**Background**

Small firms that build aerial survey and inspection systems need a ready airframe for their own cameras and sensors. They want an electric fixed-wing glider, flown by first-person view from an onboard pilot's camera. One person launches it by hand and lands it on its belly on short grass. The maker is a model-aircraft works.

**Goals**

- Span 2030 mm.
- Mass ready to fly, without payload: 2.0 kg.
- Payload from 0 to 300 g, without ballast in either case.
- At least 36 minutes in the air at a mean draw of 100 W from a 14.8 V supply.
- Cruise near 15 m/s, full control up to 17 m/s, and a stall at 11 m/s or less with full payload.
- A pull-up of 4 g at full mass without damage.
- A clear view forward for the pilot's camera.
- Battery change in the field without tools.
- After an electrical fault in the motor's supply, steering, radio and video keep working.
- Taken apart for transport, no piece longer than 1.45 m.

**Constraints**

- 3,000 aircraft a year.
- Outdoor use in damp grass and in air from 0 to 40 °C.
- Payloads carry a 1/4-20 camera thread, or have no thread and are strapped down.
- Buyers' batteries and chargers use XT60 plugs, and their laptops connect by USB-C.
- This is a middle-priced product: cost matters, but not ahead of flying time.
- The works has no lay-up room for composite mouldings. Final assembly is bench work by hand, so wiring must be tried before the body is closed.

## Design

## What the figures ask for

The mass target gives 2.3 kg with payload. My group estimate is higher: 720 g wing, 350 g pod, 230 g boom and tail, 170 g drive, 90 g servos, 550 g battery and 185 g electronics make 2.3 kg. Cables add about 0.1 kg and the payload 0.3 kg. I therefore size everything for 2.7 kg, or 26.5 N.

- **Stall:** two panels of 950 mm, with chords from 247 to 150 mm, give 0.38 m². At a lift coefficient of 1.2, √(2 × 26.5 / (1.225 × 0.38 × 1.2)) = 9.7 m/s.
- **Pull-up:** 4 × 26.5 / 2 = 53 N on each wing half, centred 436 mm out.
- **Energy:** 100 W for 0.6 h is 60 Wh. One row of four 4 Ah cells holds 59 Wh, which fails before any reserve. Two rows hold 14.8 × 8 = 118 Wh.

## Keeping the propeller out of the picture

| Choice | Options | Decision |
|---|---|---|
| Propeller | Nose; between two booms; behind the wing above one boom | One boom. A nose propeller turns a 254 mm disc in front of the lens. A second boom adds another 79 g tube and its clamps. |
| Wing joint | One straight tube; bent joiner in two tubes | Joiner. With 3.3° of dihedral the wing rises 38 mm by the spar's end, where it is only 20 mm thick. |
| Tail controls | Long rods from the pod; servos at the tail | Tail servos. A free 1.6 mm wire 700 mm long buckles at about 1.2 N, and the elevator needs 5.6 N. |
| Wing body | Solid foam; ribbed foam under a cover | Ribbed, to save mass. |

The motor axis lies 170 mm above the belly. The blade tips pass about 10 mm above the foam cone round the boom. The price is a high thrust line, which pushes the nose down when throttle is added. Whether the elevator can hold that at launch speed has to be worked out, then flown.

## Holding two metres of wing

The joiner is a 10 mm tube with a 1.5 mm wall, in 7075-T6. At the root it takes 53 N × 0.436 m = 23 N m. Its section modulus is 75 mm³, so the stress is about 310 MPa against a yield near 500 MPa.

Each leg plugs into a 12 × 10.2 mm carbon spar. Where the joiner ends, 130 mm out, the spar carries about 16.8 N m on 81 mm³, or 207 MPa; carbon tube with its fibres lengthwise usually bears 600 MPa or more in compression. The joiner's end also presses on the spar's 0.9 mm wall with about 53 × 422 / 116 = 193 N, which could split it. A 10 mm tube carries on from the spar to 815 mm.

The spar is bedded in foam along its whole length. Around it the wing is hollow, with a 4 mm skin and a 3 mm cover underneath.

Four M4 screws hold the wing to doubled plywood plates. Nylon sleeves take the screw clamping straight to the plates, so the foam isn't crushed.

## One boom, two bulkheads

The carbon boom is 20 × 18 mm. Full elevator at 17 m/s gives about 177 Pa × 0.088 m² × 0.7 = 11 N at the tail. With 710 mm of lever and a modulus of 270 mm³, the boom sees 29 MPa at the rear clamp.

Its two clamps are centred 89 mm apart, so the rear one reacts 11 × 799 / 89 = 99 N. Each clamp is bolted to a plywood former rather than held in foam. The boom butts on the front former, and a lock screw fixes its depth and roll.

## Moving the surfaces

Each surface has its own 17 g servo, 45 mm ahead of the hinge, with a short wire rod. The elevator is the worst case: 177 Pa × 0.56 × 0.04 m × 0.02 m = 0.079 N m with full pressure over its area. The servo arm is 17.5 mm and the horn 15 mm. At full throw their working levers are 16.7 and 14.1 mm, so the servo gives 0.094 N m. It is rated at 0.11 N m and stalls at 0.34 N m.

Ailerons and elevator move ±20°, the rudder ±25°.

## Driving the propeller

A bought outrunner of 350 W and 24 A turns a 10 × 4.5 inch propeller directly. Its own two ball bearings carry the blade. I estimate 21 A, 335 W and 16 N of static thrust, all to be tested.

A slit collet, drive washer and spinner nut hold the propeller. To pass the 0.27 N m peak through one face of the hub, at friction 0.15 and a 5.5 mm mean radius, the nut must pull with 330 N.

Air enters at the pod's sides and through a sunk inlet in the wing's deck. It leaves through the firewall and round the motor.

## Balance with and without payload

The battery sits against the nose and the payload tray behind it. The empty aircraft balances at x 374 mm, which is 35% of the mean chord. With 300 g at x 203 mm that moves to about 355 mm. Sliding the battery back by 35 mm returns 550 × 35 / 2,700 = 7 mm. A payload on the camera screw can sit up to 30 mm before or behind x 203 mm, which shifts the balance by another 300 × 30 / 2,700 = 3 mm either way.

## A view down for the payload

In a closed pod a survey camera would be blind until the buyer cut an opening. The shells are therefore moulded with a 40 mm opening under the payload, half in each. A clear polycarbonate disc of 48 × 1.5 mm closes it against damp, sunk about 4 mm into the belly to keep it off the grass.

The tray has a 26 mm hole above it, with a slot for the camera screw on either side, and the floor is open there. The leads under the floor pass 20 mm or more to the side. From the tray's underside, 48 mm above the disc, a lens sees 2 × atan(20 / 48) = 45°. A wider view needs a lens that reaches further down. A camera with its thread in the base looks level when screwed to the tray. To look down it must be strapped on, or screwed to an angle bracket whose mass counts as payload. Polycarbonate blocks a heat camera's view, so such a payload needs the disc left out and its own seal against damp.

## Pieces and processes

| Pieces | Material | Process | What it asks of the shape |
|---|---|---|---|
| Pod shells, hatch, wings, winglets, tail, control surfaces | Foam | Moulded | Draft; pod split at the middle; wing open below |
| Spar covers | Foam | Die-cut | Flat, 3 mm |
| Formers, floor, trays, nut plates, firewall, hatch tongue | Plywood | Laser | All 3 mm; doubled for the wing screws and the motor; tabs and slots |
| Horns, backing plates, sleeves, video bracket | PA6 | Injection moulded | Draft, thin walls |
| Boom clamps, tail saddle, propeller | PA6-GF30 | Injection moulded | Bores finished after moulding |
| Wing joiner | Aluminium 7075-T6 | Bent | 200 mm bend radius |
| Collet | Aluminium 7075-T6 | Turned, slit on the mill | One slit across the diameter |
| Drive washer, spinner nut | Aluminium 6061-T6 | Turned; the nut also milled | Round shapes |
| Pushrods | Stainless steel 304 | Bent, threaded | Round wire |
| Boom, spars, stiffeners | Carbon fibre | Bought tube | Straight lengths |
| Belly window | Polycarbonate | Bought disc | Flat and round |
| Two circuit boards | FR4 | Etched and placed | One outline for both |

At 3,000 a year the foam and nylon moulds can be spread over enough aircraft. The plywood needs no tools. Buying the carbon as tube avoids lay-up work.

## Power that should survive a motor fault

The 40 A fuse sits in the motor's branch only. Servos, radios and video are tapped ahead of it, each branch with its own fuse. One XT60 plug isolates the battery.

Tail leads run inside the boom, and their connectors draw out of its open end. The satellite receiver with its compass lies 250 mm out in the right wing, away from the hatch magnets and heavy wires. A USB-C socket sits under the hatch.

## Assembly and service

1. Fit clamps and nut plates to the formers, and build the boards on their tray.
2. Fit servos, spars and covers to the wings, then hinge and link the surfaces.
3. Build the tail on the boom.
4. Join frame, boom and leads on the open bench and try them.
5. Lay frame, motor and camera in one pod shell and glue the other on, then glue in the belly window from below.
6. Screw down the wing, then fit propeller, payload tray and battery.

For transport, four screws and three plugs release the wing and the right half slides off the joiner. Lifting the wing also opens the way to the boards and clamp screws. Servos are glued in, so changing one means breaking a bond.

## Check against the brief

| Target | Verdict |
|---|---|
| Span 2030 mm | Met: 2030 mm over the winglets |
| 2.0 kg without payload | Missed: about 2.4 kg with cables. One row of cells would save only 275 g and fail the flying time; can the buyer accept 2.4 kg, plus the second battery asked for below? |
| 0 to 300 g without ballast | To be tested: balance worked out at 374 mm empty, 352 to 365 mm loaded; the neutral point, which sets the aft limit, still has to be calculated |
| 36 minutes at 100 W | Met on capacity: 118 Wh gives 57 minutes using 80% |
| Cruise near 15 m/s; stall at most 11 m/s | To be tested; 9.7 m/s stall worked out |
| Control at 17 m/s | To be tested; 0.094 N m needed, 0.11 N m rated |
| 4 g | To be tested on a whole wing; joiner and spar hold in bending by the sums above. If the spar splits at the joiner's end, it needs a thicker wall or a binding |
| Clear forward view | Met: lens in the nose, propeller behind |
| Hand launch, belly landing | To be tested |
| Battery change without tools | Met: magnetic hatch, hook-and-loop straps, XT60 plug |
| Control after a motor-supply fault | Missed in part: the fuse clears a short in the motor's own branch, which is to be tested, but battery, plug and power board are shared. A small second battery must feed steering, radio and video past these; its size and added mass have to be worked out, and the stall, pull-up and balance sums redone with it |
| Longest piece 1.45 m | Met: 1.30 m, pod with tail |
| Camera thread or strap; XT60; USB-C | Met: 6.6 mm slots for the 6.35 mm camera screw, four strap slots of 22 × 12 mm, XT60 battery socket, USB-C socket |
| Damp grass; air to 40 °C | To be tested; cooling air estimated to warm by 20 K. The boards lie in its path and need a lacquer against damp, which isn't in the model yet |
| 3,000 a year, middle price | Processes suit the volume; not costed, so parts and labour must be priced before release |

Two weak spots remain. The elevator horn hangs only 14 mm above belly level and can catch in tall grass, and even in short. Its link must move to the tailplane's top, or get a skid ahead of it. The propeller turns behind the thrower's hand and can cut it, so the autopilot keeps the motor stopped until its accelerometer has sensed the throw and the propeller is well clear. The delay, and the height lost meanwhile, have to be tested.

To the buyer: the model that follows doesn't yet have the second battery, the boards' lacquer or the change at the elevator's link. I can't release the aircraft for flight until these are built in, and both the second battery and the motor's launch lock are tested.

design.py (build123d, millimetres) builds the pieces and their assembly, and ends with product, the parts list, where each made piece names the folder of its shop programs. Part 1 of 3:

FILE: design.py
"""Pod-and-boom FPV glider of 2030 mm span: x aft from the nose, y along the right wing, z up from the belly."""
import math
from bisect import bisect
from functools import cache
from itertools import accumulate, pairwise

from build123d import *


# Pod. A row: x, keel z, crown z, half widths of belly, waist and back, heights of the belly's and the back's round, fullness
POD_ROWS = [
    (2, 82, 104, 11, 11, 11, 10, 10, 2.0),
    (7, 71, 117, 19, 19, 19, 21, 22, 2.1),
    (17, 58, 133, 27, 27, 27, 34, 37, 2.2),
    (35, 42, 151, 36, 36, 36, 46, 52, 2.3),
    (65, 25, 168, 45, 45, 45, 50, 57, 2.4),
    (105, 12, 179, 50, 50, 50, 50, 56, 2.4),
    (160, 5, 185, 52, 52, 52, 50, 55, 2.4),
    (230, 2, 187, 52, 52, 52, 50, 55, 2.4),
    (290, 0, 189, 52, 52, 52, 50, 55, 2.4),
    (350, 0, 194, 52, 52, 52, 50, 55, 2.4),
    (400, 0, 197, 50, 50, 51, 48, 52, 2.4),
    (450, 0, 199, 41, 41, 45, 40, 43, 2.3),
    (490, 0, 200, 28, 25, 33, 28, 32, 2.1),
    (520, 0, 200, 19, 10, 29, 19, 30, 2.0),
    (546, 1, 196, 16, 4, 26, 16, 26, 2.0),
    (600, 2, 196, 13, 3, 26, 14, 26, 2.0),
]
POD_WALL, PANEL_WALL, BAY_FRONT, BAY_REAR, STERN_BAY_REAR = 10, 5, 40, 488, 514
POD_PANELS = [(BAY_FRONT, 322, 62, 132), (70, 322, 13, 49), (337, 434, 86, 141), (356, 414, 13, 60), (449, STERN_BAY_REAR, 30, 122)]  # x and z of the thin fields, clear of the frame's seats and the launching hand
COWL_END, CONE_END = 546, 595
STERN = [(COWL_END, 146), (534, 130), (529, 105), (529, 70), (535, 46), (556, 33), (CONE_END, 30)]
SEAM_KEYS, KEY_D, KEY_H = [(56, 150), (24, 70), (521, 70), (521, 105)], 8, 5
INLET_AT, INLET_SIZE = (283, 123), (36, 7)
VENT_AT, VENT_D = (237, 38), 5
WINDOW_BORE, WINDOW, WINDOW_Z = 40, (48, 1.5), 7.5  # the clear disc under the payload lies sunk in the belly
HATCH_FRONT, HATCH_REAR, HATCH_Z, HATCH_RAKE, HATCH_RIB = 70, 255, 140, 8, 12
MAGNET, MAGNET_AT = (10, 5, 2), (215, 45)  # the two pairs hold the hatch with about 12 N
SCOOP_AT, SCOOP_D = (238, 45.5), 26  # x and floor of the finger scoops under the hatch's edges
DECK_FRONT, DECK_REAR, SADDLE_Z, COWL_GAP = 286, 494, 152, 33
AIR_RAMP = [(440, 4, 199), (DECK_REAR, 15, 174)]  # x, half width and floor of the sunk inlet that feeds the motor
SEAM = 0.3  # play round pieces that come off
DRAFT, GATE_ROOM = 2, 0.6

# Wing. Heights count from its flat underside, but those named Z from the belly
WING_Z, DIHEDRAL, HALF_SPAN, WINGLET_ROOT = 157, 3.3, 1015, 950
ROOT_NOSE, ROOT_CHORD, ROOT_THICK = 290, 247, 27
TIP_NOSE, TIP_CHORD, TIP_THICK = 318, 150, 17
WINGLET_NOSE, WINGLET_CHORD, WINGLET_THICK, WINGLET_CANT = 435, 58, 6, 45
EDGE = 3.2  # thickness of all trailing edges
NOSE_RISE, NOSE_RUN = 0.27, 0.09
BACK = [(0.012, 0.46), (0.05, 0.68), (0.1, 0.82), (0.2, 0.97), (0.3, 1), (0.5, 0.9), (0.7, 0.63), (0.85, 0.34), (1, 0)]  # Clark Y
WINGLET_SEAM, WINGLET_TAB = 940, (346, 396, 16, 8)
AILERON_ROOT, AILERON_CHORD, AILERON_ROD, AILERON_HINGES = 300, 34, 603, (-265, -75, 110, 300)
COVER, COVER_ROOT, COVER_TIP, COVER_LEDGE, COVER_HEEL, COVER_KNEE, SKIN = 3, 55, 919, 3, 24, 308, 4
WING_BAYS = [(58, 178), (182, 306), (310, 434), (438, 562), (566, 606), (610, 710), (714, 808), (812, 916)]
SPAR_BED, STRINGER_T, STRINGER_X, LEAD_WAY, SERVO_BED_X = 4, 4, (424, 414), (11, 9), 386  # foam beside the spar; stringer; notch for the leads; foam round the servo
ROOT_BAYS = [(291, 303, 40), (329, 346, 40), (366, 418, 38), (432, 442, 34), (468, 489, 24)]  # x and half width
SPAR_X, SPAR_D, SPAR_BORE, SPAR_ROOT, SPAR_LENGTH = 356, 12, 10.2, 14, 640
STIFFENER_D, STIFFENER_BORE, STIFFENER_ROOT, STIFFENER_LENGTH = 10, 9, 590, 225
JOINER_D, JOINER_WALL, JOINER_LEG, JOINER_BEND = 10, 1.5, 130, 200
LOCATOR_X, LOCATOR_Z, LOCATOR_D, LOCATOR_LENGTH = 425, 162, 6, 80
WING_SCREW_X, WING_SCREW_Y, WASHER_Z, WASHER_D, WASHER_T, WELL_D, WELL_BORE = (316, 455), 20, 181, 18, 2, 10.6, 7.6

# Boom and tail
BOOM_Z, BOOM_D, BOOM_BORE, BOOM_FRONT, BOOM_LENGTH, KEY_PLAY = 16, 20, 18, 331, 855, 0.1
SADDLE_X, SADDLE_WALL, SADDLE_WIDTH, CRADLE_WIDTH, SADDLE_RIB = (1083, 1184), 1.5, 23, 14, (2.4, 8)
EYE, EYE_Y = (9, 3.6, 9.5), 9  # the lugs that the tailplane's stiffener runs through
TAIL_Z, TAIL_HALF_SPAN = BOOM_Z + BOOM_D / 2 + SADDLE_WALL, 280
TAIL_THICK = 8
TAIL_ROOT_NOSE, TAIL_TIP_NOSE, TAIL_HINGE_X, TAIL_ROUND, FLAP_CHORD = 1043, 1094, 1186, 48, 40
ELEVATOR_ROD, ELEVATOR_HINGES, RUDDER_HINGES = -37, (-235, -80, 80, 235), (-35, 45, 125)
ROD_D, TAIL_ROD_AT, TAIL_ROD_LENGTH, FIN_ROD_AT, FIN_ROD_LENGTH = 4, (1121, 5.5), 540, (1100, 1.2), 112
TAIL_LEAD_X, TAIL_LEAD_HOLE, VIDEO_LEAD_X, VIDEO_LEAD_HOLE, GPS_LEAD_HOLE = 1172, 8.6, 636, 7, 11  # each hole passes its plug
COLLAR_D, COLLAR_DEPTH, FIN_LEAD_X, LEAD_GROOVE = 11, 3.5, 1130, 4.5  # the saddle's collar lines the leads' hole and keys it to the boom
FIN_TOE, FIN_SWEEP, FIN_TOP = (992, 27), 42.5, [(1180, 235), (1240, 245), (1300, 239)]
RUDDER_ROD_AT, RUDDER_SWEEP, RUDDER_FOOT = (1185, 100), 26, 49

# Controls, in the frame of a hinge line: x aft, y along it, z up from the face that the servo lies flush with
SERVO_LENGTH, SERVO_THICK, SERVO_HEIGHT, SERVO_SHAFT, SERVO_NECK = 29, 13, 24, 7, 6
SERVO_LUGS, SERVO_LUG_AT, SERVO_LUG_T = 40, 11, 2
LINK, LINK_DROP, WIRE_D, CRANK, CRANK_BEND, CRANK_TAIL, ROD_THREAD = 45, 11, 1.6, 5.5, 1.6, 4, 8
CLEVIS_BODY, CLEVIS_REACH, CLEVIS_FORK, CLEVIS_SIZE, CLEVIS_THREAD, PIN_D, PIN_PLAY = 7, 20, 2.4, (4.8, 4), 5, 1.5, 0.05
KEEPER_X, KEEPER_LENGTH, KEEPER_WALL = -8, 3, 0.8
HORN_BASE, HORN_X, HORN_T, HORN_BLADE, HORN_KNEE, HORN_GRIP, HORN_SCREW = (12, 16), 14, 1.5, 2, -6, 4.5, (3, 5)
AILERON_PIN_Z, TAIL_PIN_Z, HORN_SEAT_Z, HORN_SLEEVE = 4.5, TAIL_THICK / 2, 1.5, 4.6
HINGE_GAP, HINGE_LAND, BEVEL, LEAF, KNUCKLE_D, KNUCKLE_ROOM = 1.5, 2, 15, (12, 16, 1.2), 2.6, 1.6

# Propeller drive
MOTOR_Z, MOTOR_X, MOTOR_D, MOTOR_LENGTH, MOTOR_BASE, MOTOR_HOLES, SHAFT_D, SHAFT_LENGTH = 170, 510, 39, 27, 7, 25, 5, 13
COLLET_X, COLLET_D, COLLET_CONE, COLLET_TAPER, COLLET_BORE, SLIT, SLIT_DEPTH = 539, 10.4, 13.5, 5, 11.5, 0.8, 19  # the slit runs through the cone into the stud
STUD_D, STUD_LENGTH, STUD_THREAD = 6, 20, 11
DRIVER_D, DRIVER_NECK, DRIVER_LENGTH, DRIVER_FLANGE = 18, 14, 10.5, 3
PROP_X, PROP_LEAN, HUB_D, HUB_LENGTH, HUB_BORE, BLADE_EDGE = 558, 18, 14, 9, 6.05, 0.9
BLADE_ROWS = [(4, 9, 22, 4.4), (18, 14, 32, 4.2), (35, 22, 27, 3.3), (55, 24, 18, 2.6), (80, 21, 13, 2.1), (105, 15, 10, 1.6), (120, 10, 8.5, 1.3), (127, 5, 8, 1.1)]  # radius, chord, angle, thickness: 10 x 4.5 inch
SPINNER_D, SPINNER_LENGTH, SPINNER_TIP, SPINNER_BAND, SPINNER_ARC, SPINNER_THREAD, TOMMY_AT, TOMMY_D = 20, 28, 2, 6, 36, 12, 20.5, 3
SPINNER_RELIEF = 1  # the nut's seat falls away outside the hub, clear of the blades' roots
SPOT_FACE_D, SPOT_FACE_Y = 5, 4.5  # the drill starts square at the tommy hole; both mouths are alike, for balance

# Frame and equipment
PLY, SLOT_PLAY, M3_CLEAR, NUT_H, LOCK_NUT_H = 3, 0.2, 3.4, 2.4, 4
FLOOR_Z, FLOOR_OUTLINE, STRAP_X, STRAP_Y, STRAP = 54, [(BAY_FRONT, 22), (66, 36), (110, 45), (160, 46), (328, 46)], (78, 112), 26, (20, 1.5)
FLOOR_TAB, FLOOR_NOTCH, FLOOR_WINDOWS = (37, 6), (314, 32), [(93, 0, 20, 34), (147, 0, 18, 44), (213, 0, 92, 46), (286, -2, 40, 20)]
PAD, PAD_X = (36, 40, 2), (63, 121)
FORMER_X, FORMER_HALF, FORMER_FOOT, FORMER_TAB = (328, 440), (46, 37), 6, (19, 20)
NUT_PLATE_T, NUT_PLATES = 2 * PLY, [((305, 45), (336, 45)), ((435, 42), (466, 35))]
TRAY_Z, TRAY_HALF = 67, 33
FIREWALL_D, FIREWALL_HUB, FIREWALL_ARM, COWL_BORE, DUCT = 52, 17, 9, 45, (32, 44)
CLAMP_LENGTH, CLAMP_WALL, CLAMP_SCREW, CLAMP_EAR, CLAMP_SLIT, FLANGE, FLANGE_HOLE = 20, 3, (11, 15), 3.5, 2.2, (26, 26, 3), (8, 20)
CLAMP_STOP, LEAD_IN, REAM_STOCK, SPINE, LOCK_LEAN, WIDE_WASHER = 1.5, (1.7, 1), (0.3, 0.1), (7, 14.5), 15, (9, 3.2, 0.8)  # a boom clamp's ears grip before they meet the stop washer, also on a thin boom
# With the battery at the front of its bay it balances without any payload; with 300 g on the tray the battery goes back by up to 35
BATTERY = (86, 44, 74)
BATTERY_X = BAY_FRONT + BATTERY[0] / 2
PAYLOAD_X, PAYLOAD_TRAY, PAYLOAD_EAR, PAYLOAD_SCREW_Y, TRIPOD_SLOT, TRIPOD_AT, LENS_HOLE = 203, (80, 56), 12, 36, (16, 6.6), 25, 26  # the slots take a 1/4-20 camera screw, before or behind the lens
XT60, XT60_AT, ESC_SOCKET_AT, USB_AT, XT60_SCREWS, PANEL_FLANGE = (16, 8), (160, 35), (290, -25), (160, -35), 25, (9, 12, 3)
FUSE, FUSE_PITCH, HOLDER, HOLDER_AT, HOLDER_SCREWS = (19.1, 5.1, 12.3), 9.3, (22, 10), (240, -35), 30  # ISO 8820-3 blade fuse
BOARD, BOARD_CORNER, BOARD_X, BOARD_HOLES, SPACERS = (68, 44, 1.6), 3, 385, (60, 36), (4, 16)
WIRE_PAD_PITCH, WIRE_PAD_HOLE = 7.2, 2.9
POWER_PORTS = {"battery": (-29.5, 3.7), "motor": (-29.5, -3.7), "camera": (31, -6.5), "video": (31, 6.5), "link": (7.5, 12.8)}
PILOT_PORTS = {"left aileron": (28, -10), "throttle": (28, -5), "elevator": (28, 0), "rudder": (28, 5), "right aileron": (28, 10),
               "receiver": (-29, -7), "satellite": (-29, 5.5), "telemetry": (-21.5, -10), "service": (8.2, -18.5), "link": POWER_PORTS["link"]}
SOCKETS = {"link": (22.4, 6.1, 7), "video": (7, 4.25, 4.05), "receiver": (8.25, 4.25, 4.05), "satellite": (10.75, 4.25, 4.05), "service": (8, 2.9, 4.25)}  # JST XH, GH and SH: width, height, depth
PLUG_GRIP, PLUG_FIT, LINK_SETBACK, LINK_PITCH, PIN_PITCH, SERVO_PLUG = 3, 0.02, 2.2, 2.5, 2.54, (7.9, 2.6, 14)
EXTENSION, WING_EXTENSION_AT, TAIL_EXTENSION_X = (24, 9.5, 4), (-62, -56, 6), 1120  # mated servo plugs
HEAVY_D, PHASE_D, LINK_D, SIGNAL_D, SERVICE_D, BEND = 3.5, 3, 1.5, 1.1, 0.8, 3.3  # cables, and their bend radius in diameters
ESC, ESC_AT, BULLET, BULLET_AT, BULLET_PITCH = (52, 26, 11), (284, 26), (5.5, 22), (474, 82), 8
CAMERA, LENS, CAMERA_REAR, CAMERA_Z = (16, 26, 26), (14, 14), 33, 93
RECEIVER, RECEIVER_AT, GPS, GPS_AT = (34, 8, 22), (180, -44, 105), (25, 25, 9), (384, 250, 19)  # the compass lies in the right wing, far from magnets and heavy wires
BRACKET_X, BRACKET_BAND, BRACKET_WALL, HOOD, HOOD_X, HOOD_Z, VIDEO = 659, 12, 2, (48, 22, 12), 672, 48, (32, 18, 14)
AERIAL_X, AERIAL_LENGTH, AERIAL_LEAN = 731, 38, 11

FAR = 3000
LOW = (Align.CENTER, Align.CENTER, Align.MIN)
HIGH = (Align.CENTER, Align.CENTER, Align.MAX)
sin, cos, tan = (lambda a, f=f: f(math.radians(a)) for f in (math.sin, math.cos, math.tan))

SPAR_Z = COVER + SPAR_D / 2
NUT_PLATE_Z = SADDLE_Z - NUT_PLATE_T
POWER_Z = TRAY_Z + PLY + NUT_H + SPACERS[0]
PILOT_Z = POWER_Z + BOARD[2] + SPACERS[1]
HUB_X = PROP_X - HUB_LENGTH / 2
BOOM_SEAT, LENS_SEAT = BOOM_D + SLOT_PLAY, LENS[0] + SLOT_PLAY
ARM = SERVO_THICK / 2 + LINK_DROP
EDGE_SWEEP = math.degrees(math.atan2(ROOT_NOSE + ROOT_CHORD - TIP_NOSE - TIP_CHORD, WINGLET_ROOT))
BOARD_SPOTS = [(i * BOARD_HOLES[0] / 2, j * BOARD_HOLES[1] / 2) for i in (-1, 1) for j in (-1, 1)]
MOTOR_SPOTS = [(MOTOR_HOLES / 2 * cos(a), MOTOR_HOLES / 2 * sin(a)) for a in range(0, 360, 90)]
HORN_SPOTS = [(HORN_X + i * HORN_SCREW[0], i * HORN_SCREW[1]) for i in (-1, 1)]
PAYLOAD_SPOTS = [(PAYLOAD_X, i * PAYLOAD_SCREW_Y) for i in (-1, 1)]
EYE_SPOTS = [(TAIL_ROD_AT[0], i * EYE_Y) for i in (-1, 1)]
PANELS = [(XT60_AT, XT60, XT60_SCREWS), (ESC_SOCKET_AT, XT60, XT60_SCREWS), (USB_AT, XT60, XT60_SCREWS), (HOLDER_AT, HOLDER, HOLDER_SCREWS)]
PANEL_SPOTS = [(x + i * pitch / 2, y) for (x, y), _, pitch in PANELS for i in (-1, 1)]
CLAMP_PLACES = [Pos(FORMER_X[0] + PLY, 0, BOOM_Z), Pos(FORMER_X[1], 0, BOOM_Z) * Rot(Z=180)]
CLAMP_SPOTS = [(p * Pos(*CLAMP_SCREW)).position for p in CLAMP_PLACES]
LOCK = Pos(X=CLAMP_SCREW[0]) * Rot(X=LOCK_LEAN)  # the screw that locks the boom, in its clamp


def block(x0, x1, y0, y1, z0, z1):
    return Solid.make_box(x1 - x0, y1 - y0, z1 - z0, Plane((x0, y0, z0)))


def rod(d, start, end):
    way = Vector(end) - Vector(start)
    return Solid.make_cylinder(d / 2, way.length, Plane(start, z_dir=way))


def prism(corners, way):
    return Solid.extrude(Face(Wire.make_polygon(corners)), way)


def both_sides(half):
    """A closed outline from its corners on the +y side."""
    return [*((x, -y) for x, y in half), *half[::-1]]


def other_hand(shape):
    with BuildPart() as part:
        add(shape)
        mirror(about=Plane.XZ, mode=Mode.REPLACE)
    return part.part


# ---- Pod ----
def even(rows, count=40):
    """Rows at even steps, on curves that pass through the given ones without overshoot."""
    steps = [math.hypot(b[0] - a[0], max(abs(v - u) for u, v in zip(a[1:6], b[1:6]))) for a, b in pairwise(rows)]
    rates = [[(v - u) / h for u, v in zip(a, b)] for (a, b), h in zip(pairwise(rows), steps)]
    slopes = [rates[0], *([2 * p * q / (p + q) if p * q > 0 else 0 for p, q in zip(a, b)] for a, b in pairwise(rates)), rates[-1]]
    run, out = [0, *accumulate(steps)], []
    for i in range(count):
        s = i * run[-1] / (count - 1)
        k = min(bisect(run, s), len(steps)) - 1
        t, h = (s - run[k]) / steps[k], steps[k]
        out.append([(1 + 2 * t) * (1 - t) ** 2 * a + t * (1 - t) ** 2 * h * p + t * t * (3 - 2 * t) * b + t * t * (t - 1) * h * q
                    for a, b, p, q in zip(rows[k], rows[k + 1], slopes[k], slopes[k + 1])])
    return out


def pod_section(x, keel, crown, belly, waist, back, belly_h, back_h, n, spans=24):
    """The right half of a section: round belly, sides that draw in to the waist, round back."""
    low, high = keel + belly_h, crown - back_h
    quarter = [(sin(a) ** (2 / n), max(cos(a), 0) ** (2 / n)) for a in range(91)]
    swell = lambda rise, h: cos(90 * min(rise / min(1.9 * h, high - low), 1)) ** 2
    side = [low + (high - low) * k / 60 for k in range(1, 60)]
    fine = [*(Vector(x, belly * u, low - belly_h * v) for u, v in quarter),
            *(Vector(x, waist + (belly - waist) * swell(z - low, belly_h) + (back - waist) * swell(high - z, back_h), z) for z in side),
            *(Vector(x, back * u, high + back_h * v) for u, v in quarter[::-1])]
    run = [0, *accumulate((b - a).length for a, b in pairwise(fine))]
    spots = [(bisect(run, s := run[-1] * k / spans) - 1, s) for k in range(1, spans)]
    points = [fine[0], *(fine[i] + (fine[i + 1] - fine[i]) * ((s - run[i]) / (run[i + 1] - run[i])) for i, s in spots), fine[-1]]
    ways = [Vector(0, way, tan(1)) * (run[-1] / spans) for way in (1, -1)]
    return Wire([Edge.make_spline(points, ways, parameters=list(range(spans + 1)), scale=False), Edge.make_line(fine[-1], fine[0])])


@cache
def pod_skin():
    """The right half of the pod's outer body, from which shell, hatch and wing deck are cut."""
    with BuildPart() as skin:
        add(Solid.make_loft([pod_section(*row) for row in even(POD_ROWS)]))
        with BuildSketch(Plane.XZ):
            with BuildLine():
                Spline(*STERN)
                Polyline(STERN[-1], (CONE_END, -10), (CONE_END + 50, -10), (CONE_END + 50, 250), (COWL_END, 250), STERN[0])
            make_face()
        extrude(amount=100, both=True, mode=Mode.SUBTRACT)
    return skin.part


@cache
def pod_room(thick=POD_WALL, rear=BAY_REAR):
    """The right half of the bay: the outer rows less the wall."""
    rows, inner = even(POD_ROWS, 160), []
    for before, row, after in zip(rows, rows[1:], rows[2:]):
        if BAY_FRONT - 5 < row[0] < rear + 5:
            wall = [thick * math.hypot(1, (b - a) / (after[0] - before[0])) for a, b in zip(before, after)]
            inner.append([row[0], row[1] + wall[1], row[2] - wall[2], *(row[i] - wall[i] for i in (3, 4, 5)), row[6] - wall[1], row[7] - wall[2], row[8]])
    with BuildPart() as room:
        add(Solid.make_loft([pod_section(*row, spans=16) for row in even(inner[::5] + inner[-1:], 24)]))
        add(block(BAY_FRONT, rear, -1, FAR, -1, FAR), mode=Mode.INTERSECT)
    return room.part


def hatch_zone(play):
    front, rear = HATCH_FRONT + play, HATCH_REAR - play
    return prism([(front, -100, HATCH_Z), (rear, -100, HATCH_Z), (rear + 70 * tan(HATCH_RAKE), -100, HATCH_Z + 70), (front, -100, HATCH_Z + 70)], (0, 200, 0))


def deck_zone():
    return block(DECK_FRONT, DECK_REAR, -100, 100, SADDLE_Z, 250)


def magnet_seat(side, z0, z1):
    x, y = MAGNET_AT
    return block(x - MAGNET[0] / 2, x + MAGNET[0] / 2, *sorted((side * (y - 10), side * (y + MAGNET[1] / 2))), z0, z1)


@cache
def pod_hollows():
    """All that is taken out of the right half of the pod: bay, openings, seats and the grooves of the plywood."""
    with BuildPart() as panels:
        add([block(x0, x1, -1, 100, z0, z1) for x0, x1, z0, z1 in POD_PANELS])
        add(rod(SCOOP_D + 2 * PANEL_WALL, (SCOOP_AT[0], 0, HATCH_Z), (SCOOP_AT[0], 100, HATCH_Z)), mode=Mode.SUBTRACT)
        add(pod_room(PANEL_WALL, STERN_BAY_REAR), mode=Mode.INTERSECT)
    with BuildPart() as hollow:
        add(pod_room())
        add(panels.part)
        add(block(BAY_FRONT, HATCH_FRONT, -1, BATTERY[1] / 2 + 1, FLOOR_Z, HATCH_Z - 4))  # the battery butts on the nose
        add(block(0, HATCH_FRONT, -1, 100, HATCH_Z, 250), mode=Mode.SUBTRACT)  # the lip that the hatch's tongue goes under
        add(hatch_zone(0))
        add(deck_zone())
        add(magnet_seat(1, HATCH_Z - MAGNET[2], HATCH_Z + 1))
        add(floor_blank().moved(Pos(Z=FLOOR_Z)))
        for k in (0, 1):
            add(former_blank(k).moved(Plane.YZ.offset(FORMER_X[k]).location))
            add(prism([(x, y, NUT_PLATE_Z) for x, y in both_sides(NUT_PLATES[k])], (0, 0, 20)))
            for seat in (rod(BOOM_D + 2 * CLAMP_WALL, (0, 0, 0), (CLAMP_LENGTH + 1, 0, 0)), block(0, CLAMP_LENGTH + 1, -21, 21, -8.5, 10)):
                add(seat.moved(CLAMP_PLACES[k]))
        add(rod(BOOM_SEAT, (FORMER_X[0] - 12, 0, BOOM_Z), (CONE_END + 5, 0, BOOM_Z)))
        for d, x0, x1 in ((COWL_BORE, DECK_REAR - 4, COWL_END + 5), (FIREWALL_D, MOTOR_X - 2 * PLY, MOTOR_X)):
            add(rod(d, (x0, 0, MOTOR_Z), (x1, 0, MOTOR_Z)))
        add(block(BAY_REAR - 10, MOTOR_X - 2 * PLY, -1, DUCT[0] / 2, MOTOR_Z - DUCT[1], MOTOR_Z))  # cooling air and leads to the motor
        add(rod(LENS_SEAT, (-5, 0, CAMERA_Z), (CAMERA_REAR, 0, CAMERA_Z)))
        add(block(CAMERA_REAR - CAMERA[0], BAY_FRONT + 1, -1, CAMERA[1] / 2, CAMERA_Z - CAMERA[2] / 2, CAMERA_Z + CAMERA[2] / 2))
        add(block(CAMERA_REAR + 1, BAY_FRONT + 1, -1, 29, CAMERA_Z + 5, CAMERA_Z + 11))  # the camera's lead
        with BuildSketch(Plane.XZ.offset(-30)):
            with Locations(INLET_AT):
                SlotOverall(*INLET_SIZE)
        extrude(amount=-30)
        add(rod(VENT_D, (VENT_AT[0], 25, VENT_AT[1]), (VENT_AT[0], 60, VENT_AT[1])))
        for d, top in ((WINDOW_BORE, 20), (WINDOW[0] + SEAM, WINDOW_Z + WINDOW[1])):  # the belly window and its seat
            add(rod(d, (PAYLOAD_X, 0, -5), (PAYLOAD_X, 0, top)))
        add(block(-FAR, FAR, -FAR, 0, -FAR, FAR))
    return hollow.part


def seam_keys(side):
    return [Solid.make_cone(KEY_D / 2, KEY_D / 2 - 0.5, KEY_H, Plane((x, 0, z), z_dir=(0, side, 0))) for x, z in SEAM_KEYS]


def receiver_seat():
    return block(*(c + i * s / 2 for c, s in zip(RECEIVER_AT, RECEIVER) for i in (-1, 1)))


def finger_scoop():
    x, y = SCOOP_AT
    return rod(SCOOP_D, (x, y, HATCH_Z), (x, 60, HATCH_Z))


@cache
def pod_half():
    with BuildPart() as half:
        add(pod_skin())
        add([pod_hollows(), finger_scoop()], mode=Mode.SUBTRACT)
    return half.part


def make_pod_right():
    with BuildPart() as shell:
        add(pod_half())
        add(seam_keys(-1))
    return shell.part


def make_pod_left():
    with BuildPart() as shell:
        add(pod_half())
        mirror(about=Plane.XZ, mode=Mode.REPLACE)
        add([*seam_keys(-1), receiver_seat()], mode=Mode.SUBTRACT)
    return shell.part


def make_hatch():
    rib = HATCH_REAR - HATCH_RIB
    with BuildPart() as room:
        add(pod_room(PANEL_WALL, STERN_BAY_REAR))
        add(block(HATCH_FRONT + 2 * HATCH_RIB, rib, -1, 100, 0, 250), mode=Mode.INTERSECT)
        add(block(MAGNET_AT[0] - MAGNET[0], HATCH_REAR, MAGNET_AT[1] - 5, 100, 0, 250), mode=Mode.SUBTRACT)  # pad for magnet and finger
    with BuildPart() as hatch:
        add(pod_skin())
        add(hatch_zone(SEAM), mode=Mode.INTERSECT)
        add([room.part, magnet_seat(1, HATCH_Z - 1, HATCH_Z + MAGNET[2])], mode=Mode.SUBTRACT)
        mirror(about=Plane.XZ)
        with BuildSketch(Plane.XY.offset(HATCH_Z)):  # key that drops between the walls
            with Locations((rib + HATCH_RIB / 2 - 1, 0)):
                RectangleRounded(HATCH_RIB - 4, 82, 3)
        extrude(amount=-5, taper=10)
    return hatch.part


# ---- Plywood frame ----
@cache
def floor_blank():
    with BuildPart() as blank:
        with BuildSketch() as outline:
            Polygon(*both_sides(FLOOR_OUTLINE), align=None)
            fillet(outline.vertices().filter_by_position(Axis.X, BAY_FRONT + 1, FLOOR_NOTCH[0]), 4)
        extrude(amount=PLY)
    return blank.part


def make_floor():
    with BuildPart() as floor:
        add(floor_blank())
        with BuildSketch():
            with Locations(*[(FORMER_X[0] + PLY / 2, i * FLOOR_TAB[0]) for i in (-1, 1)]):
                Rectangle(PLY, FLOOR_TAB[1])
        extrude(amount=PLY)
        with BuildSketch():
            with Locations(*[(x, i * (STRAP_Y + STRAP[1] / 2)) for x in STRAP_X for i in (-1, 1)]):
                SlotOverall(STRAP[0] + 5, PLY)
            for x, y, *size in FLOOR_WINDOWS:
                with Locations((x, y)):
                    RectangleRounded(*size, 8)
            with Locations((FLOOR_NOTCH[0], 0)):  # the leads lie in this notch before the floor goes on
                RectangleRounded(40, 2 * FLOOR_NOTCH[1], 3, align=(Align.MIN, Align.CENTER))
            for spot, size, _ in PANELS:
                with Locations(spot):
                    Rectangle(size[0] + 2 * SLOT_PLAY, size[1] + 2 * SLOT_PLAY)
            with Locations(*PANEL_SPOTS):
                Circle(1.5)
            with Locations(*PAYLOAD_SPOTS):
                Circle(2.07)  # the barrel of an M3 T-nut is driven in
            with Locations(*[(ESC_AT[0], ESC_AT[1] + i * (ESC[1] / 2 + 0.5)) for i in (-1, 1)]):  # cable tie
                SlotOverall(8, PLY)
        extrude(amount=PLY, mode=Mode.SUBTRACT)
    return floor.part


def make_payload_tray():
    """The payload is screwed to it on the bench, and goes in with it through the hatch."""
    with BuildPart() as tray:
        with BuildSketch():
            RectangleRounded(*PAYLOAD_TRAY, 6)
            SlotCenterToCenter(2 * PAYLOAD_SCREW_Y, PAYLOAD_EAR, rotation=90)
            Circle(LENS_HOLE / 2, mode=Mode.SUBTRACT)  # over the belly window
            with GridLocations(2 * TRIPOD_AT, 0, 2, 1):
                SlotOverall(*TRIPOD_SLOT, mode=Mode.SUBTRACT)
            with GridLocations(0, 2 * PAYLOAD_SCREW_Y, 1, 2):
                Circle(M3_CLEAR / 2, mode=Mode.SUBTRACT)
            with GridLocations(46, 30, 2, 2):  # for a strap, if the payload has no thread
                SlotOverall(22, 12, mode=Mode.SUBTRACT)
        extrude(amount=PLY)
    return tray.part


@cache
def former_blank(k):
    half = FORMER_HALF[k]
    with BuildPart() as blank:
        with BuildSketch() as outline:
            with Locations((0, FORMER_FOOT)):
                Rectangle(2 * half, NUT_PLATE_Z - FORMER_FOOT, align=(Align.CENTER, Align.MIN))
            fillet(outline.vertices().group_by(Axis.Y)[0], half - 6)
        extrude(amount=PLY)
    return blank.part


def former(k):
    half = FORMER_HALF[k]
    with BuildPart() as part:
        add(former_blank(k))
        with BuildSketch(Plane.XY.shift_origin((0, NUT_PLATE_Z, 0))):
            with GridLocations(2 * FORMER_TAB[0], 0, 2, 1):
                Rectangle(FORMER_TAB[1], NUT_PLATE_T, align=(Align.CENTER, Align.MIN))
        extrude(amount=PLY)
        with BuildSketch():
            with Locations((0, 106)):
                RectangleRounded(2 * half - 22, 58, 10)
            with Locations((0, FLOOR_Z)):
                SlotOverall(2 * half - 30, 16)
            with Locations((0, BOOM_Z - 10)):  # the boom passes the rear former and butts on the front one, which keeps the leads off its edge
                SlotCenterToCenter(20, BOOM_D + 3 if k else BOOM_BORE - 2, rotation=90)
            if k == 0:
                with Locations(*[(i * FLOOR_TAB[0], FLOOR_Z + PLY / 2) for i in (-1, 1)]):
                    Rectangle(FLOOR_TAB[1] + SLOT_PLAY, PLY + SLOT_PLAY)
            with Locations(*[(i * FORMER_TAB[0], TRAY_Z + PLY / 2) for i in (-1, 1)]):
                Rectangle(FORMER_TAB[1] + SLOT_PLAY, PLY + SLOT_PLAY)
            with Locations(*[(i * FLANGE_HOLE[0], BOOM_Z + FLANGE_HOLE[1]) for i in (-1, 1)]):
                Circle(M3_CLEAR / 2)
        extrude(amount=PLY, mode=Mode.SUBTRACT)
    return part.part


def make_front_former():
    return former(0)


def make_rear_former():
    return former(1)


def nut_plate(k):
    with BuildPart() as plate:
        with BuildSketch():
            Polygon(*both_sides(NUT_PLATES[k]), align=None)
            with Locations(*[(FORMER_X[k] + PLY / 2, i * FORMER_TAB[0]) for i in (-1, 1)]):
                Rectangle(PLY + SLOT_PLAY, FORMER_TAB[1] + SLOT_PLAY, mode=Mode.SUBTRACT)
            with Locations(*[(WING_SCREW_X[k], i * WING_SCREW_Y) for i in (-1, 1)]):
                Circle(2.72, mode=Mode.SUBTRACT)  # the barrel of an M4 T-nut is driven in
            with Locations((WING_SCREW_X[k], 0)):
                Circle(7, mode=Mode.SUBTRACT)
        extrude(amount=PLY)
    return plate.part


def make_front_nut_plate():
    return nut_plate(0)


def make_rear_nut_plate():
    return nut_plate(1)


def make_tray():
    front, rear = FORMER_X[0] + PLY, FORMER_X[1]
    with BuildPart() as tray:
        with BuildSketch():
            with Locations(((front + rear) / 2, 0)):
                Rectangle(rear - front, 2 * TRAY_HALF)
                with GridLocations(0, 2 * FORMER_TAB[0], 1, 2):
                    Rectangle(rear - front + 2 * PLY, FORMER_TAB[1])
            with Locations(*[(BOARD_X + x, y) for x, y in BOARD_SPOTS]):
                Circle(M3_CLEAR / 2, mode=Mode.SUBTRACT)
            with Locations(*[(p.X, p.Y) for p in CLAMP_SPOTS], (CLAMP_SPOTS[0].X, (BOOM_Z - TRAY_Z - PLY / 2) * tan(LOCK_LEAN))):  # the key reaches the boom's screws through these
                Circle(4.5, mode=Mode.SUBTRACT)
            with Locations((BOARD_X, 0)):
                RectangleRounded(46, 46, 8, mode=Mode.SUBTRACT)
        extrude(amount=PLY)
    return tray.part


def make_firewall():
    with BuildSketch() as windows:  # for the leads, and the air that runs through the motor and round its bell
        Circle(COWL_BORE / 2)
        Circle(FIREWALL_HUB / 2, mode=Mode.SUBTRACT)
        with PolarLocations(0, 2, angular_range=180):
            Rectangle(FIREWALL_D, FIREWALL_ARM, mode=Mode.SUBTRACT)
        fillet(windows.vertices(), 1.5)
    with BuildPart() as wall:
        with BuildSketch():
            Circle(FIREWALL_D / 2)
            Circle(4.5, mode=Mode.SUBTRACT)
            with Locations(*MOTOR_SPOTS):
                Circle(M3_CLEAR / 2, mode=Mode.SUBTRACT)
            add(windows.sketch, mode=Mode.SUBTRACT)
        extrude(amount=PLY)
    return wall.part


def make_tongue():
    with BuildPart() as tongue:
        with BuildSketch():
            RectangleRounded(28, 24, 5)
        extrude(amount=PLY)
    return tongue.part


# ---- Hinged surfaces ----
class Control:
    """A servo, its link and the surface that it moves. hand: +1 if the servo's case lies toward -y of the rod; lie: +1 if it points aft."""

    def __init__(self, name, frame, pin_z, hinges, hand, lie, throw):
        self.name, self.frame, self.pin_z, self.hinges, self.hand, self.lie, self.throw = name, frame, pin_z, hinges, hand, lie, throw
        self.output = frame * Pos(-LINK, -hand * CRANK / 2, SERVO_THICK / 2) * Rot(Z=90 - 90 * hand)
        self.case = self.output * Rot(Y=90 - 90 * hand * lie)
        self.leaves = [frame * Pos(0, y, pin_z) for y in hinges]
        self.eye = frame * Pos(Z=-LINK_DROP)
        self.horn = frame * Pos(Z=HORN_SEAT_Z)
        self.swing = math.floor(10 * math.degrees(math.asin((pin_z + LINK_DROP) * sin(throw) / ARM))) / 10  # the servo's angle at full throw

    def own(self):
        """The same in the surface's own frame."""
        return Control(self.name, Location(), self.pin_z, self.hinges, self.hand, self.lie, self.throw)

    def at(self, x=0, y=0, z=0):
        return tuple((self.frame * Pos(x, y, z)).position)

    def way(self, x=0, y=0, z=0):
        return tuple(Vector(self.at(x, y, z)) - self.frame.position)

    def servo_pocket(self, top):
        front, back = -SERVO_SHAFT, SERVO_LENGTH - SERVO_SHAFT
        lug, z = (SERVO_LUGS - SERVO_LENGTH) / 2, (-SERVO_THICK, top - SERVO_THICK / 2)
        x = lambda a, b: sorted(v * self.hand * self.lie for v in (a, b))
        return [b.moved(self.output) for b in (
            block(*x(front, back), -SERVO_NECK - SERVO_HEIGHT, -SERVO_NECK, *z),
            block(*x(front - lug, back + lug), -SERVO_LUG_AT - 0.7 * SERVO_LUG_T, -SERVO_LUG_AT + 0.7 * SERVO_LUG_T, *z),
            block(-11, 11, -SERVO_NECK, 3, *z))]

    def slits(self):
        """Each leaf is buried in a slit at mid-thickness, and glued on both faces."""
        length, width, thick = LEAF
        return [block(-length, length, -width / 2, width / 2, -thick / 2, thick / 2).moved(place) for place in self.leaves]

    def leaf_seats(self):
        notch = block(-KNUCKLE_ROOM, KNUCKLE_ROOM, -LEAF[1] / 2, LEAF[1] / 2, -15, 15)
        return [*self.slits(), *(notch.moved(place) for place in self.leaves)]

    def horn_seats(self):
        x0, x1, y = HORN_X - HORN_BASE[0] / 2, HORN_X + HORN_BASE[0] / 2, HORN_BASE[1] / 2
        seats = [block(x0 - 6, x1 + GATE_ROOM, -y, y, -10, 0), block(x0, x1, -y - GATE_ROOM, y + GATE_ROOM, HORN_GRIP, 20),
                 *(rod(HORN_SLEEVE + SEAM, (*p, -1), (*p, 10)) for p in HORN_SPOTS)]
        return [seat.moved(self.horn) for seat in seats]

    def behind(self, y0, y1):
        """What lies behind the hinge gap, which opens in a V toward both faces."""
        half = [(HINGE_GAP / 2, HINGE_LAND / 2), (HINGE_GAP / 2 + 15 * tan(BEVEL), HINGE_LAND / 2 + 15), (80, HINGE_LAND / 2 + 15)]
        return prism([(x, y0, self.pin_z + z) for x, z in both_sides(half)], (0, y1 - y0, 0)).moved(self.frame)


def wing_plane(side):
    return Pos(Z=WING_Z) * Rot(X=side * DIHEDRAL)


def nose_x(span):
    return ROOT_NOSE + (TIP_NOSE - ROOT_NOSE) * span / WINGLET_ROOT


def chord(span):
    return ROOT_CHORD + (TIP_CHORD - ROOT_CHORD) * span / WINGLET_ROOT


def aileron_control(name, side):
    frame = wing_plane(side) * Pos(nose_x(AILERON_ROD) + chord(AILERON_ROD) - AILERON_CHORD, side * AILERON_ROD) * Rot(Z=side * EDGE_SWEEP)
    return Control(name, frame, AILERON_PIN_Z, [side * y for y in AILERON_HINGES], side, -1, 20)


LEFT_AILERON, RIGHT_AILERON = aileron_control("left aileron", -1), aileron_control("right aileron", 1)
ELEVATOR = Control("elevator", Pos(TAIL_HINGE_X, ELEVATOR_ROD, TAIL_Z), TAIL_PIN_Z, [y - ELEVATOR_ROD for y in ELEVATOR_HINGES], -1, 1, 20)
RUDDER = Control("rudder", Pos(RUDDER_ROD_AT[0], TAIL_THICK / 2, RUDDER_ROD_AT[1]) * Rot(Y=RUDDER_SWEEP) * Rot(X=90), TAIL_PIN_Z, RUDDER_HINGES, 1, 1, 25)
CONTROLS = [LEFT_AILERON, RIGHT_AILERON, ELEVATOR, RUDDER]


# ---- Wing ----
def wing_stations():
    """Root, tip and winglet top: where the section's nose stands on the underside, its lean, chord, thickness and trailing edge."""
    tip_y, tip_z = WINGLET_ROOT * cos(DIHEDRAL), WING_Z + WINGLET_ROOT * sin(DIHEDRAL)
    mitre = cos((WINGLET_CANT - DIHEDRAL) / 2)
    top_z = tip_z + (HALF_SPAN - tip_y) * tan(WINGLET_CANT)
    return [(Pos(ROOT_NOSE, 0, WING_Z), ROOT_CHORD, ROOT_THICK, EDGE),
            (Pos(TIP_NOSE, tip_y, tip_z) * Rot(X=(WINGLET_CANT + DIHEDRAL) / 2), TIP_CHORD, TIP_THICK / mitre, EDGE / mitre),
            (Pos(WINGLET_NOSE, HALF_SPAN, top_z) * Rot(X=WINGLET_CANT), WINGLET_CHORD, WINGLET_THICK, EDGE)]


def aerofoil(place, length, thick, edge):
    rise = Vector(0, 0, NOSE_RISE * thick)
    back = [Vector(u * length, 0, v * (thick - 0.3 * edge) + u * edge) for u, v in BACK]
    flat, heel = Vector(NOSE_RUN * length, 0, 0), Vector(length, 0, 0)
    turns = [0, *(math.sqrt(u) for u, _ in BACK)]
    ways = [Vector(0, 0, 1.6 * thick), (back[-1] - back[-2]) / (turns[-1] - turns[-2]) * 1.05]
    return Wire([Edge.make_spline([rise, *back], ways, parameters=turns, scale=False), Edge.make_line(back[-1], heel), Edge.make_line(heel, flat),
                 Edge.make_bezier(flat, flat * 0.4, rise * 0.3, rise)]).moved(place)


@cache
def wing_skin():
    """The right wing with its winglet and aileron, as one body."""
    return Solid.make_loft([aerofoil(*station) for station in wing_stations()], ruled=True)


def winglet_plane(side):
    """The winglet's flat outer face, from the corner where it leaves the wing."""
    return wing_plane(side) * Pos(Y=side * WINGLET_ROOT) * Rot(X=side * (WINGLET_CANT - DIHEDRAL))


def winglet_zone():
    x0, x1, depth, height = WINGLET_TAB
    return [b.moved(wing_plane(1)) for b in (block(0, FAR, WINGLET_SEAM, FAR, -50, 200), block(x0, x1, WINGLET_SEAM - depth, WINGLET_SEAM + 1, -50, height))]


def cover_outline(inset=0, spans=(COVER_ROOT, COVER_KNEE, COVER_TIP)):
    """Its rear edge keeps clear of the aileron's hinges, and runs further aft inboard of them."""
    heel = lambda s: COVER_HEEL + (AILERON_CHORD + LEAF[0] + 4 - COVER_HEEL) * min(1, (s - COVER_ROOT) / (COVER_KNEE - COVER_ROOT))
    front = [(nose_x(s) + (NOSE_RUN + 0.01) * chord(s) + inset, s) for s in spans]
    rear = [(nose_x(s) + chord(s) - heel(s) - inset, s) for s in spans]
    return [front[0], *rear, front[-1]]


def channel(d, x, z, y0, y1, way=-1):
    """A groove along y with a round floor for a tube, open below (or above)."""
    return [rod(d, (x, y0, z), (x, y1, z)), block(x - d / 2, x + d / 2, y0, y1, *sorted((z, z + way * 25)))]


def wall_along(x0, x1, y0, y1, thick):
    """A rib that stands along the span, with draft toward the wing's underside."""
    lean = ROOT_THICK * tan(1)
    return prism([(x0 + i * (thick / 2 + k * lean), y0, k * ROOT_THICK) for i, k in ((-1, 0), (1, 0), (1, 1), (-1, 1))], (x1 - x0, y1 - y0, 0))


@cache
def wing_half():
    """The right half, without the seat that only it has."""
    under, control = wing_plane(1), RIGHT_AILERON
    spar_end, stiffener_end, bed = SPAR_ROOT + SPAR_LENGTH, STIFFENER_ROOT + STIFFENER_LENGTH, SPAR_X + SPAR_D / 2 + SPAR_BED
    with BuildPart() as deck:  # the pod's back runs on over the wing's root
        add(pod_skin())
        add(block(DECK_FRONT + SEAM, DECK_REAR - SEAM, -1, 100, SADDLE_Z, 250), mode=Mode.INTERSECT)
    with BuildPart() as root_bays:
        add([block(x0, x1, -1, y, SADDLE_Z - PANEL_WALL - 1, 250) for x0, x1, y in ROOT_BAYS])
        add(pod_skin().moved(Pos(Y=-1, Z=-PANEL_WALL)), mode=Mode.INTERSECT)
        add(prism([*((x, -2, z - SKIN) for x, _, z in AIR_RAMP), (DECK_REAR, -2, 250)], (0, 100, 0)), mode=Mode.SUBTRACT)  # the floor of the air inlet
    with BuildPart() as bays:
        for spans in WING_BAYS:
            with BuildSketch(Plane(under)):
                Polygon(*cover_outline(COVER_LEDGE, spans), align=None)
            extrude(amount=ROOT_THICK, taper=DRAFT + DIHEDRAL)
        # The spar is bedded in foam along its whole length; a stringer halves the fields behind it
        walls = [wall_along(SPAR_X, SPAR_X, COVER_ROOT, spar_end + SPAR_BED, SPAR_D + 2 * SPAR_BED), wall_along(SPAR_X, SPAR_X, spar_end, stiffener_end + SPAR_BED, STIFFENER_D + 2 * SPAR_BED),
                 wall_along(SPAR_X, SPAR_X + 20, stiffener_end, COVER_TIP, STRINGER_T), wall_along(*STRINGER_X, COVER_ROOT, WING_BAYS[4][0], STRINGER_T),
                 block(SERVO_BED_X, FAR, WING_BAYS[3][1], WING_BAYS[5][0], -1, ROOT_THICK)]
        add([wall.moved(under) for wall in walls], mode=Mode.SUBTRACT)
        add(wing_skin().moved(Pos(Z=-SKIN)), mode=Mode.INTERSECT)
    with BuildPart() as ramp:
        for x, y, z in AIR_RAMP:
            with BuildSketch(Plane.YZ.offset(x)), Locations((0, z)):
                Rectangle(2 * y, 40, align=(Align.CENTER, Align.MIN))
        loft()
    with BuildPart() as wing:
        add(wing_skin())
        add([*winglet_zone(), block(DECK_REAR - 2 * SEAM, FAR, -1, COWL_GAP, 0, 250)], mode=Mode.SUBTRACT)
        add(block(-HINGE_GAP / 2, 80, AILERON_ROOT - AILERON_ROD, FAR, -10, 30).moved(control.frame), mode=Mode.SUBTRACT)
        add(deck.part)
        with BuildSketch(Plane(under)):
            Polygon(*cover_outline(), align=None)
        extrude(amount=COVER, both=True, mode=Mode.SUBTRACT)
        add([bays.part, root_bays.part], mode=Mode.SUBTRACT)
        add(ramp.part, mode=Mode.SUBTRACT)
        spar = channel(SPAR_D, SPAR_X, SPAR_Z, -5, spar_end) + channel(STIFFENER_D, SPAR_X, SPAR_Z, STIFFENER_ROOT, stiffener_end)
        lead = block(bed + 0.5, bed + LEAD_WAY[0], 20, WING_BAYS[3][0] + 5, -15, LEAD_WAY[1])
        add([s.moved(under) for s in (*spar, lead)], mode=Mode.SUBTRACT)
        add(channel(LOCATOR_D, LOCATOR_X, LOCATOR_Z, -1, LOCATOR_LENGTH / 2 + 1), mode=Mode.SUBTRACT)
        add([*control.servo_pocket(SERVO_THICK), *control.leaf_seats()], mode=Mode.SUBTRACT)
        x, y, _ = WING_EXTENSION_AT
        add(block(x - 6, x + 6, y, -SERVO_HEIGHT, -5, SERVO_THICK - 3).moved(control.frame), mode=Mode.SUBTRACT)  # the servo's plug is drawn out through here
        with Locations(*[(x, WING_SCREW_Y, WASHER_Z) for x in WING_SCREW_X]):
            Cylinder(WASHER_D / 2 + GATE_ROOM, 30, align=LOW, mode=Mode.SUBTRACT)
            Cylinder(WELL_D / 2 + 0.1, 80, mode=Mode.SUBTRACT)
    return wing.part


def make_wing_right():
    seat = wing_plane(1) * Pos(*GPS_AT) * Pos(Z=-GPS[2] / 2)
    with BuildPart() as boss:
        with Locations(seat * Pos(Z=-SKIN)):
            Box(GPS[0] + 4 * SKIN, GPS[1] + 2 * SKIN, ROOT_THICK, align=LOW)
        add(wing_skin().moved(Pos(Z=-SKIN / 2)), mode=Mode.INTERSECT)
    with BuildPart() as wing:
        add([wing_half(), boss.part])
        with Locations(seat):
            Box(*GPS[:2], ROOT_THICK, align=LOW, mode=Mode.SUBTRACT)
            Cylinder(GPS_LEAD_HOLE / 2, 3 * SKIN, mode=Mode.SUBTRACT)
    return wing.part


def make_wing_left():
    return other_hand(wing_half())


@cache
def make_winglet_right():
    back = winglet_plane(1).inverse()
    with BuildPart() as zone:
        add([b.moved(back) for b in winglet_zone()])
    with BuildPart() as winglet:
        add(wing_skin().moved(back))
        add(zone.part, mode=Mode.INTERSECT)
    return winglet.part


def make_winglet_left():
    return other_hand(make_winglet_right())


@cache
def aileron_blank():
    """The right aileron, without its horn's seats."""
    control, back = RIGHT_AILERON.own(), RIGHT_AILERON.frame.inverse()
    with BuildPart() as blank:
        add(wing_skin().moved(back))
        add(control.behind(AILERON_ROOT - AILERON_ROD + HINGE_GAP, WINGLET_SEAM - AILERON_ROD + HINGE_GAP), mode=Mode.INTERSECT)
        add(block(0, FAR, WINGLET_SEAM - HINGE_GAP, FAR, -50, 200).moved(back * wing_plane(1)), mode=Mode.SUBTRACT)  # its tip keeps an even gap to the winglet
        add(control.leaf_seats(), mode=Mode.SUBTRACT)
    return blank.part


def aileron(blank, control):
    """Both sides take the same horn, so their screw holes lie on the same diagonal."""
    with BuildPart() as part:
        add(blank)
        add(control.own().horn_seats(), mode=Mode.SUBTRACT)
    return part.part


def make_aileron_right():
    return aileron(aileron_blank(), RIGHT_AILERON)


def make_aileron_left():
    return aileron(other_hand(aileron_blank()), LEFT_AILERON)


def make_spar_cover():
    with BuildPart() as cover:
        with BuildSketch():
            Polygon(*cover_outline(), align=None)
        extrude(amount=COVER)
        add([s.moved(wing_plane(1).inverse()) for s in RIGHT_AILERON.servo_pocket(SERVO_THICK)], mode=Mode.SUBTRACT)
    return cover.part


def make_joiner():
    """Both legs lie on the spars' centre lines, which meet at the origin."""
    with BuildPart() as joiner:
        with BuildLine(Plane.YZ) as path:
            FilletPolyline(*[(s * cos(DIHEDRAL), abs(s) * sin(DIHEDRAL)) for s in (-JOINER_LEG, 0, JOINER_LEG)], radius=JOINER_BEND)
        with BuildSketch(Plane(path.wire() @ 0, z_dir=path.wire() % 0)):
            Circle(JOINER_D / 2)
            Circle(JOINER_D / 2 - JOINER_WALL, mode=Mode.SUBTRACT)
        sweep(path=path.wire())
    return joiner.part


def make_wing_sleeve():
    """Its flange bears on the wing at z = 0. The screw's head lies at the bottom of the well and clamps the floor to the nut plate."""
    depth = WASHER_Z - SADDLE_Z
    lean, hole = depth * tan(0.6), 4.5
    with BuildPart() as sleeve:
        with BuildSketch(Plane.XZ):
            Polygon((WELL_BORE / 2 + lean, WASHER_T), (WASHER_D / 2 - 0.1, WASHER_T), (WASHER_D / 2, 0), (WELL_D / 2, 0), (WELL_D / 2 - lean, -depth),
                    (hole / 2, -depth), (hole / 2, WASHER_T - depth), (WELL_BORE / 2, WASHER_T - depth), align=None)
        revolve()
    return sleeve.part


# ---- Tail ----
def slab_section(nose, heel, place):
    """A tail section about its middle plane: an elliptic nose on parallel faces."""
    half = TAIL_THICK / 2
    with BuildLine() as outline:
        EllipticalCenterArc((nose + TAIL_ROUND, 0), TAIL_ROUND, half, start_angle=90, arc_size=180)
        Polyline((nose + TAIL_ROUND, -half), (heel, -half), (heel, half), (nose + TAIL_ROUND, half))
    return outline.wire().moved(place)

def wedge(y0, y1):
    """A tail surface: it thins evenly from the hinge line to the trailing edge."""
    low, high = (TAIL_THICK - EDGE) / 2, (TAIL_THICK + EDGE) / 2
    return prism([(0, y0, 0), (FLAP_CHORD, y0, low), (FLAP_CHORD, y0, high), (0, y0, TAIL_THICK)], (0, y1 - y0, 0))


def tail_nose_x(y):
    return TAIL_ROOT_NOSE + (TAIL_TIP_NOSE - TAIL_ROOT_NOSE) * abs(y) / TAIL_HALF_SPAN


def tail_section(y, heel=TAIL_HINGE_X - HINGE_GAP / 2):
    return slab_section(tail_nose_x(y), heel, Pos(0, y, TAIL_Z + TAIL_THICK / 2) * Rot(X=90))


def make_tailplane():
    top, (rod_x, rod_z) = TAIL_Z + TAIL_THICK, TAIL_ROD_AT
    with BuildPart() as tail:
        add(Solid.make_loft([tail_section(y) for y in (-TAIL_HALF_SPAN, 0, TAIL_HALF_SPAN)], ruled=True))
        add(channel(ROD_D, rod_x, TAIL_Z + rod_z, -TAIL_ROD_LENGTH / 2, TAIL_HALF_SPAN + 1, 1), mode=Mode.SUBTRACT)  # the stiffener goes in from the right tip
        add([*ELEVATOR.servo_pocket(2 * SERVO_THICK), *ELEVATOR.leaf_seats()], mode=Mode.SUBTRACT)
        with Locations(*[(*p, top) for p in EYE_SPOTS]):
            Box(EYE[0] + SEAM, EYE[1] + SEAM, 3 * TAIL_THICK, mode=Mode.SUBTRACT)
        with Locations((TAIL_LEAD_X, 0, top)):
            Hole(TAIL_LEAD_HOLE / 2)
        with Locations((*FIN_ROD_AT, top)):
            Hole(ROD_D / 2 + KEY_PLAY)
    return tail.part


def make_elevator():
    control = ELEVATOR.own()
    with BuildPart() as elevator:
        add(wedge(-TAIL_HALF_SPAN - ELEVATOR_ROD, TAIL_HALF_SPAN - ELEVATOR_ROD))
        add(control.behind(-FAR, FAR), mode=Mode.INTERSECT)
        add([*control.leaf_seats(), *control.horn_seats()], mode=Mode.SUBTRACT)
    return elevator.part


@cache
def fin_outline():
    """All that lies under the curved top of fin and rudder."""
    with BuildPart() as outline:
        with BuildSketch(Plane.XZ):
            with BuildLine():
                ThreePointArc(*FIN_TOP)
                Polyline(FIN_TOP[-1], (FIN_TOP[-1][0], 0), (FIN_TOE[0] + 3, 0), (FIN_TOE[0] + 3, FIN_TOP[0][1] - 30), FIN_TOP[0])
            make_face()
        extrude(amount=TAIL_THICK, both=True)
    return outline.part


def make_fin():
    (x, z), (rod_x, rod_y), foot = FIN_TOE, FIN_ROD_AT, TAIL_Z + TAIL_THICK
    sections = [slab_section(x + (h - z) * tan(FIN_SWEEP), FIN_TOP[-1][0], Pos(Z=h)) for h in (z, FIN_TOP[1][1] + 5)]
    with BuildPart() as fin:
        add(Solid.make_loft(sections, ruled=True))
        add(fin_outline(), mode=Mode.INTERSECT)
        add(block(-HINGE_GAP / 2, 300, -300, 300, -10, 30).moved(RUDDER.frame), mode=Mode.SUBTRACT)
        with BuildSketch(Plane.XZ):  # its foot follows the tailplane's nose
            with Locations((TAIL_ROOT_NOSE + TAIL_ROUND, foot - TAIL_THICK / 2)):
                Ellipse(TAIL_ROUND, TAIL_THICK / 2)
                Rectangle(300, TAIL_THICK, align=(Align.MIN, Align.CENTER))
            with Locations((TAIL_ROOT_NOSE, foot - TAIL_THICK / 2)):
                Rectangle(300, TAIL_THICK, align=(Align.MIN, Align.MAX))
        extrude(amount=TAIL_THICK, both=True, mode=Mode.SUBTRACT)
        add([*RUDDER.servo_pocket(2 * SERVO_THICK), *RUDDER.leaf_seats()], mode=Mode.SUBTRACT)
        rod_top = BOOM_Z - BOOM_D / 2 + FIN_ROD_LENGTH
        add([rod(ROD_D, (rod_x, rod_y, 0), (rod_x, rod_y, rod_top)), block(rod_x - ROD_D / 2, rod_x + ROD_D / 2, rod_y, 20, 0, rod_top)], mode=Mode.SUBTRACT)
        front = FIN_LEAD_X - LEAD_GROOVE / 2
        add([block(front, front + LEAD_GROOVE, 0, 20, 0, 95), block(front, FAR, 0, 20, 0, foot + LEAD_GROOVE + 2)], mode=Mode.SUBTRACT)  # groove for the servo's lead
    return fin.part


def make_rudder():
    control, back = RUDDER.own(), RUDDER.frame.inverse()
    with BuildPart() as rudder:
        add(wedge(-100, 200))
        add(control.behind(-FAR, FAR), mode=Mode.INTERSECT)
        add(fin_outline().moved(back), mode=Mode.INTERSECT)
        add([block(0, FAR, -20, 20, -50, RUDDER_FOOT).moved(back), *control.leaf_seats(), *control.horn_seats()], mode=Mode.SUBTRACT)
    return rudder.part


def make_saddle(drilled=True):
    """Its origin lies on the boom's axis, at the nose. The tailplane is bonded to its plate, and the stiffener runs through its eyes."""
    (front, rear), top = SADDLE_X, TAIL_Z - BOOM_Z
    with BuildPart() as saddle:
        with BuildSketch(Plane.XY.offset(top)), Locations(((front + rear) / 2, 0)):
            RectangleRounded(rear - front, SADDLE_WIDTH, 3)
        extrude(amount=-SADDLE_WALL, taper=1)
        with BuildSketch(Plane.XY.offset(top - SADDLE_WALL)):
            with Locations(((front + rear) / 2, 0)):
                Rectangle(rear - front - 1, CRADLE_WIDTH)
            with Locations(*[(x, 0) for x in (front + 5, TAIL_ROD_AT[0], rear - 4)]):
                Rectangle(SADDLE_RIB[0], SADDLE_WIDTH - 0.5)
        extrude(amount=SADDLE_WALL - SADDLE_RIB[1], taper=1)
        add(rod(BOOM_D + KEY_PLAY, (front - 1, 0, 0), (rear + 1, 0, 0)), mode=Mode.SUBTRACT)
        with Locations((TAIL_LEAD_X, 0, top)):
            Cone(COLLAR_D / 2 - 0.03, COLLAR_D / 2 + 0.02, SADDLE_WALL + COLLAR_DEPTH, align=HIGH)
        with BuildSketch(Plane.XY.offset(top)), Locations(*EYE_SPOTS):
            RectangleRounded(*EYE[:2], 1)
        extrude(amount=EYE[2], taper=0.6)
        with BuildSketch(Plane.XY.offset(top)):
            for spot, d in ((FIN_ROD_AT, ROD_D + SEAM), ((TAIL_LEAD_X, 0), TAIL_LEAD_HOLE + KEY_PLAY)):
                with Locations(spot):
                    Circle(d / 2)
        extrude(amount=-SADDLE_RIB[1], taper=-0.6, mode=Mode.SUBTRACT)
        if drilled:
            x, z = TAIL_ROD_AT
            add(rod(ROD_D + KEY_PLAY, (x, -SADDLE_WIDTH, top + z), (x, SADDLE_WIDTH, top + z)), mode=Mode.SUBTRACT)
    return saddle.part


# ---- Boom fittings ----
def slit_band(length, wall):
    """A band round the boom, slit at one side, with two ears for an M3 screw and a rib that keeps its nut from turning."""
    y, ear = CLAMP_SCREW[1], CLAMP_SLIT / 2 + CLAMP_EAR
    with BuildPart() as band:
        with BuildSketch(Plane.YZ):
            Circle(BOOM_D / 2 + wall)
            with Locations((y / 2 + 6, 0)):
                Rectangle(y - 3, 2 * ear)
            with Locations((y + 3.7, -ear - 1)):
                Rectangle(1.6, 2)
        extrude(amount=length, taper=0.6)
        with BuildSketch(Plane.YZ):
            with Locations((y, 0)):
                Rectangle(y, CLAMP_SLIT)
        extrude(amount=length, taper=-0.6, mode=Mode.SUBTRACT)
    return band.part
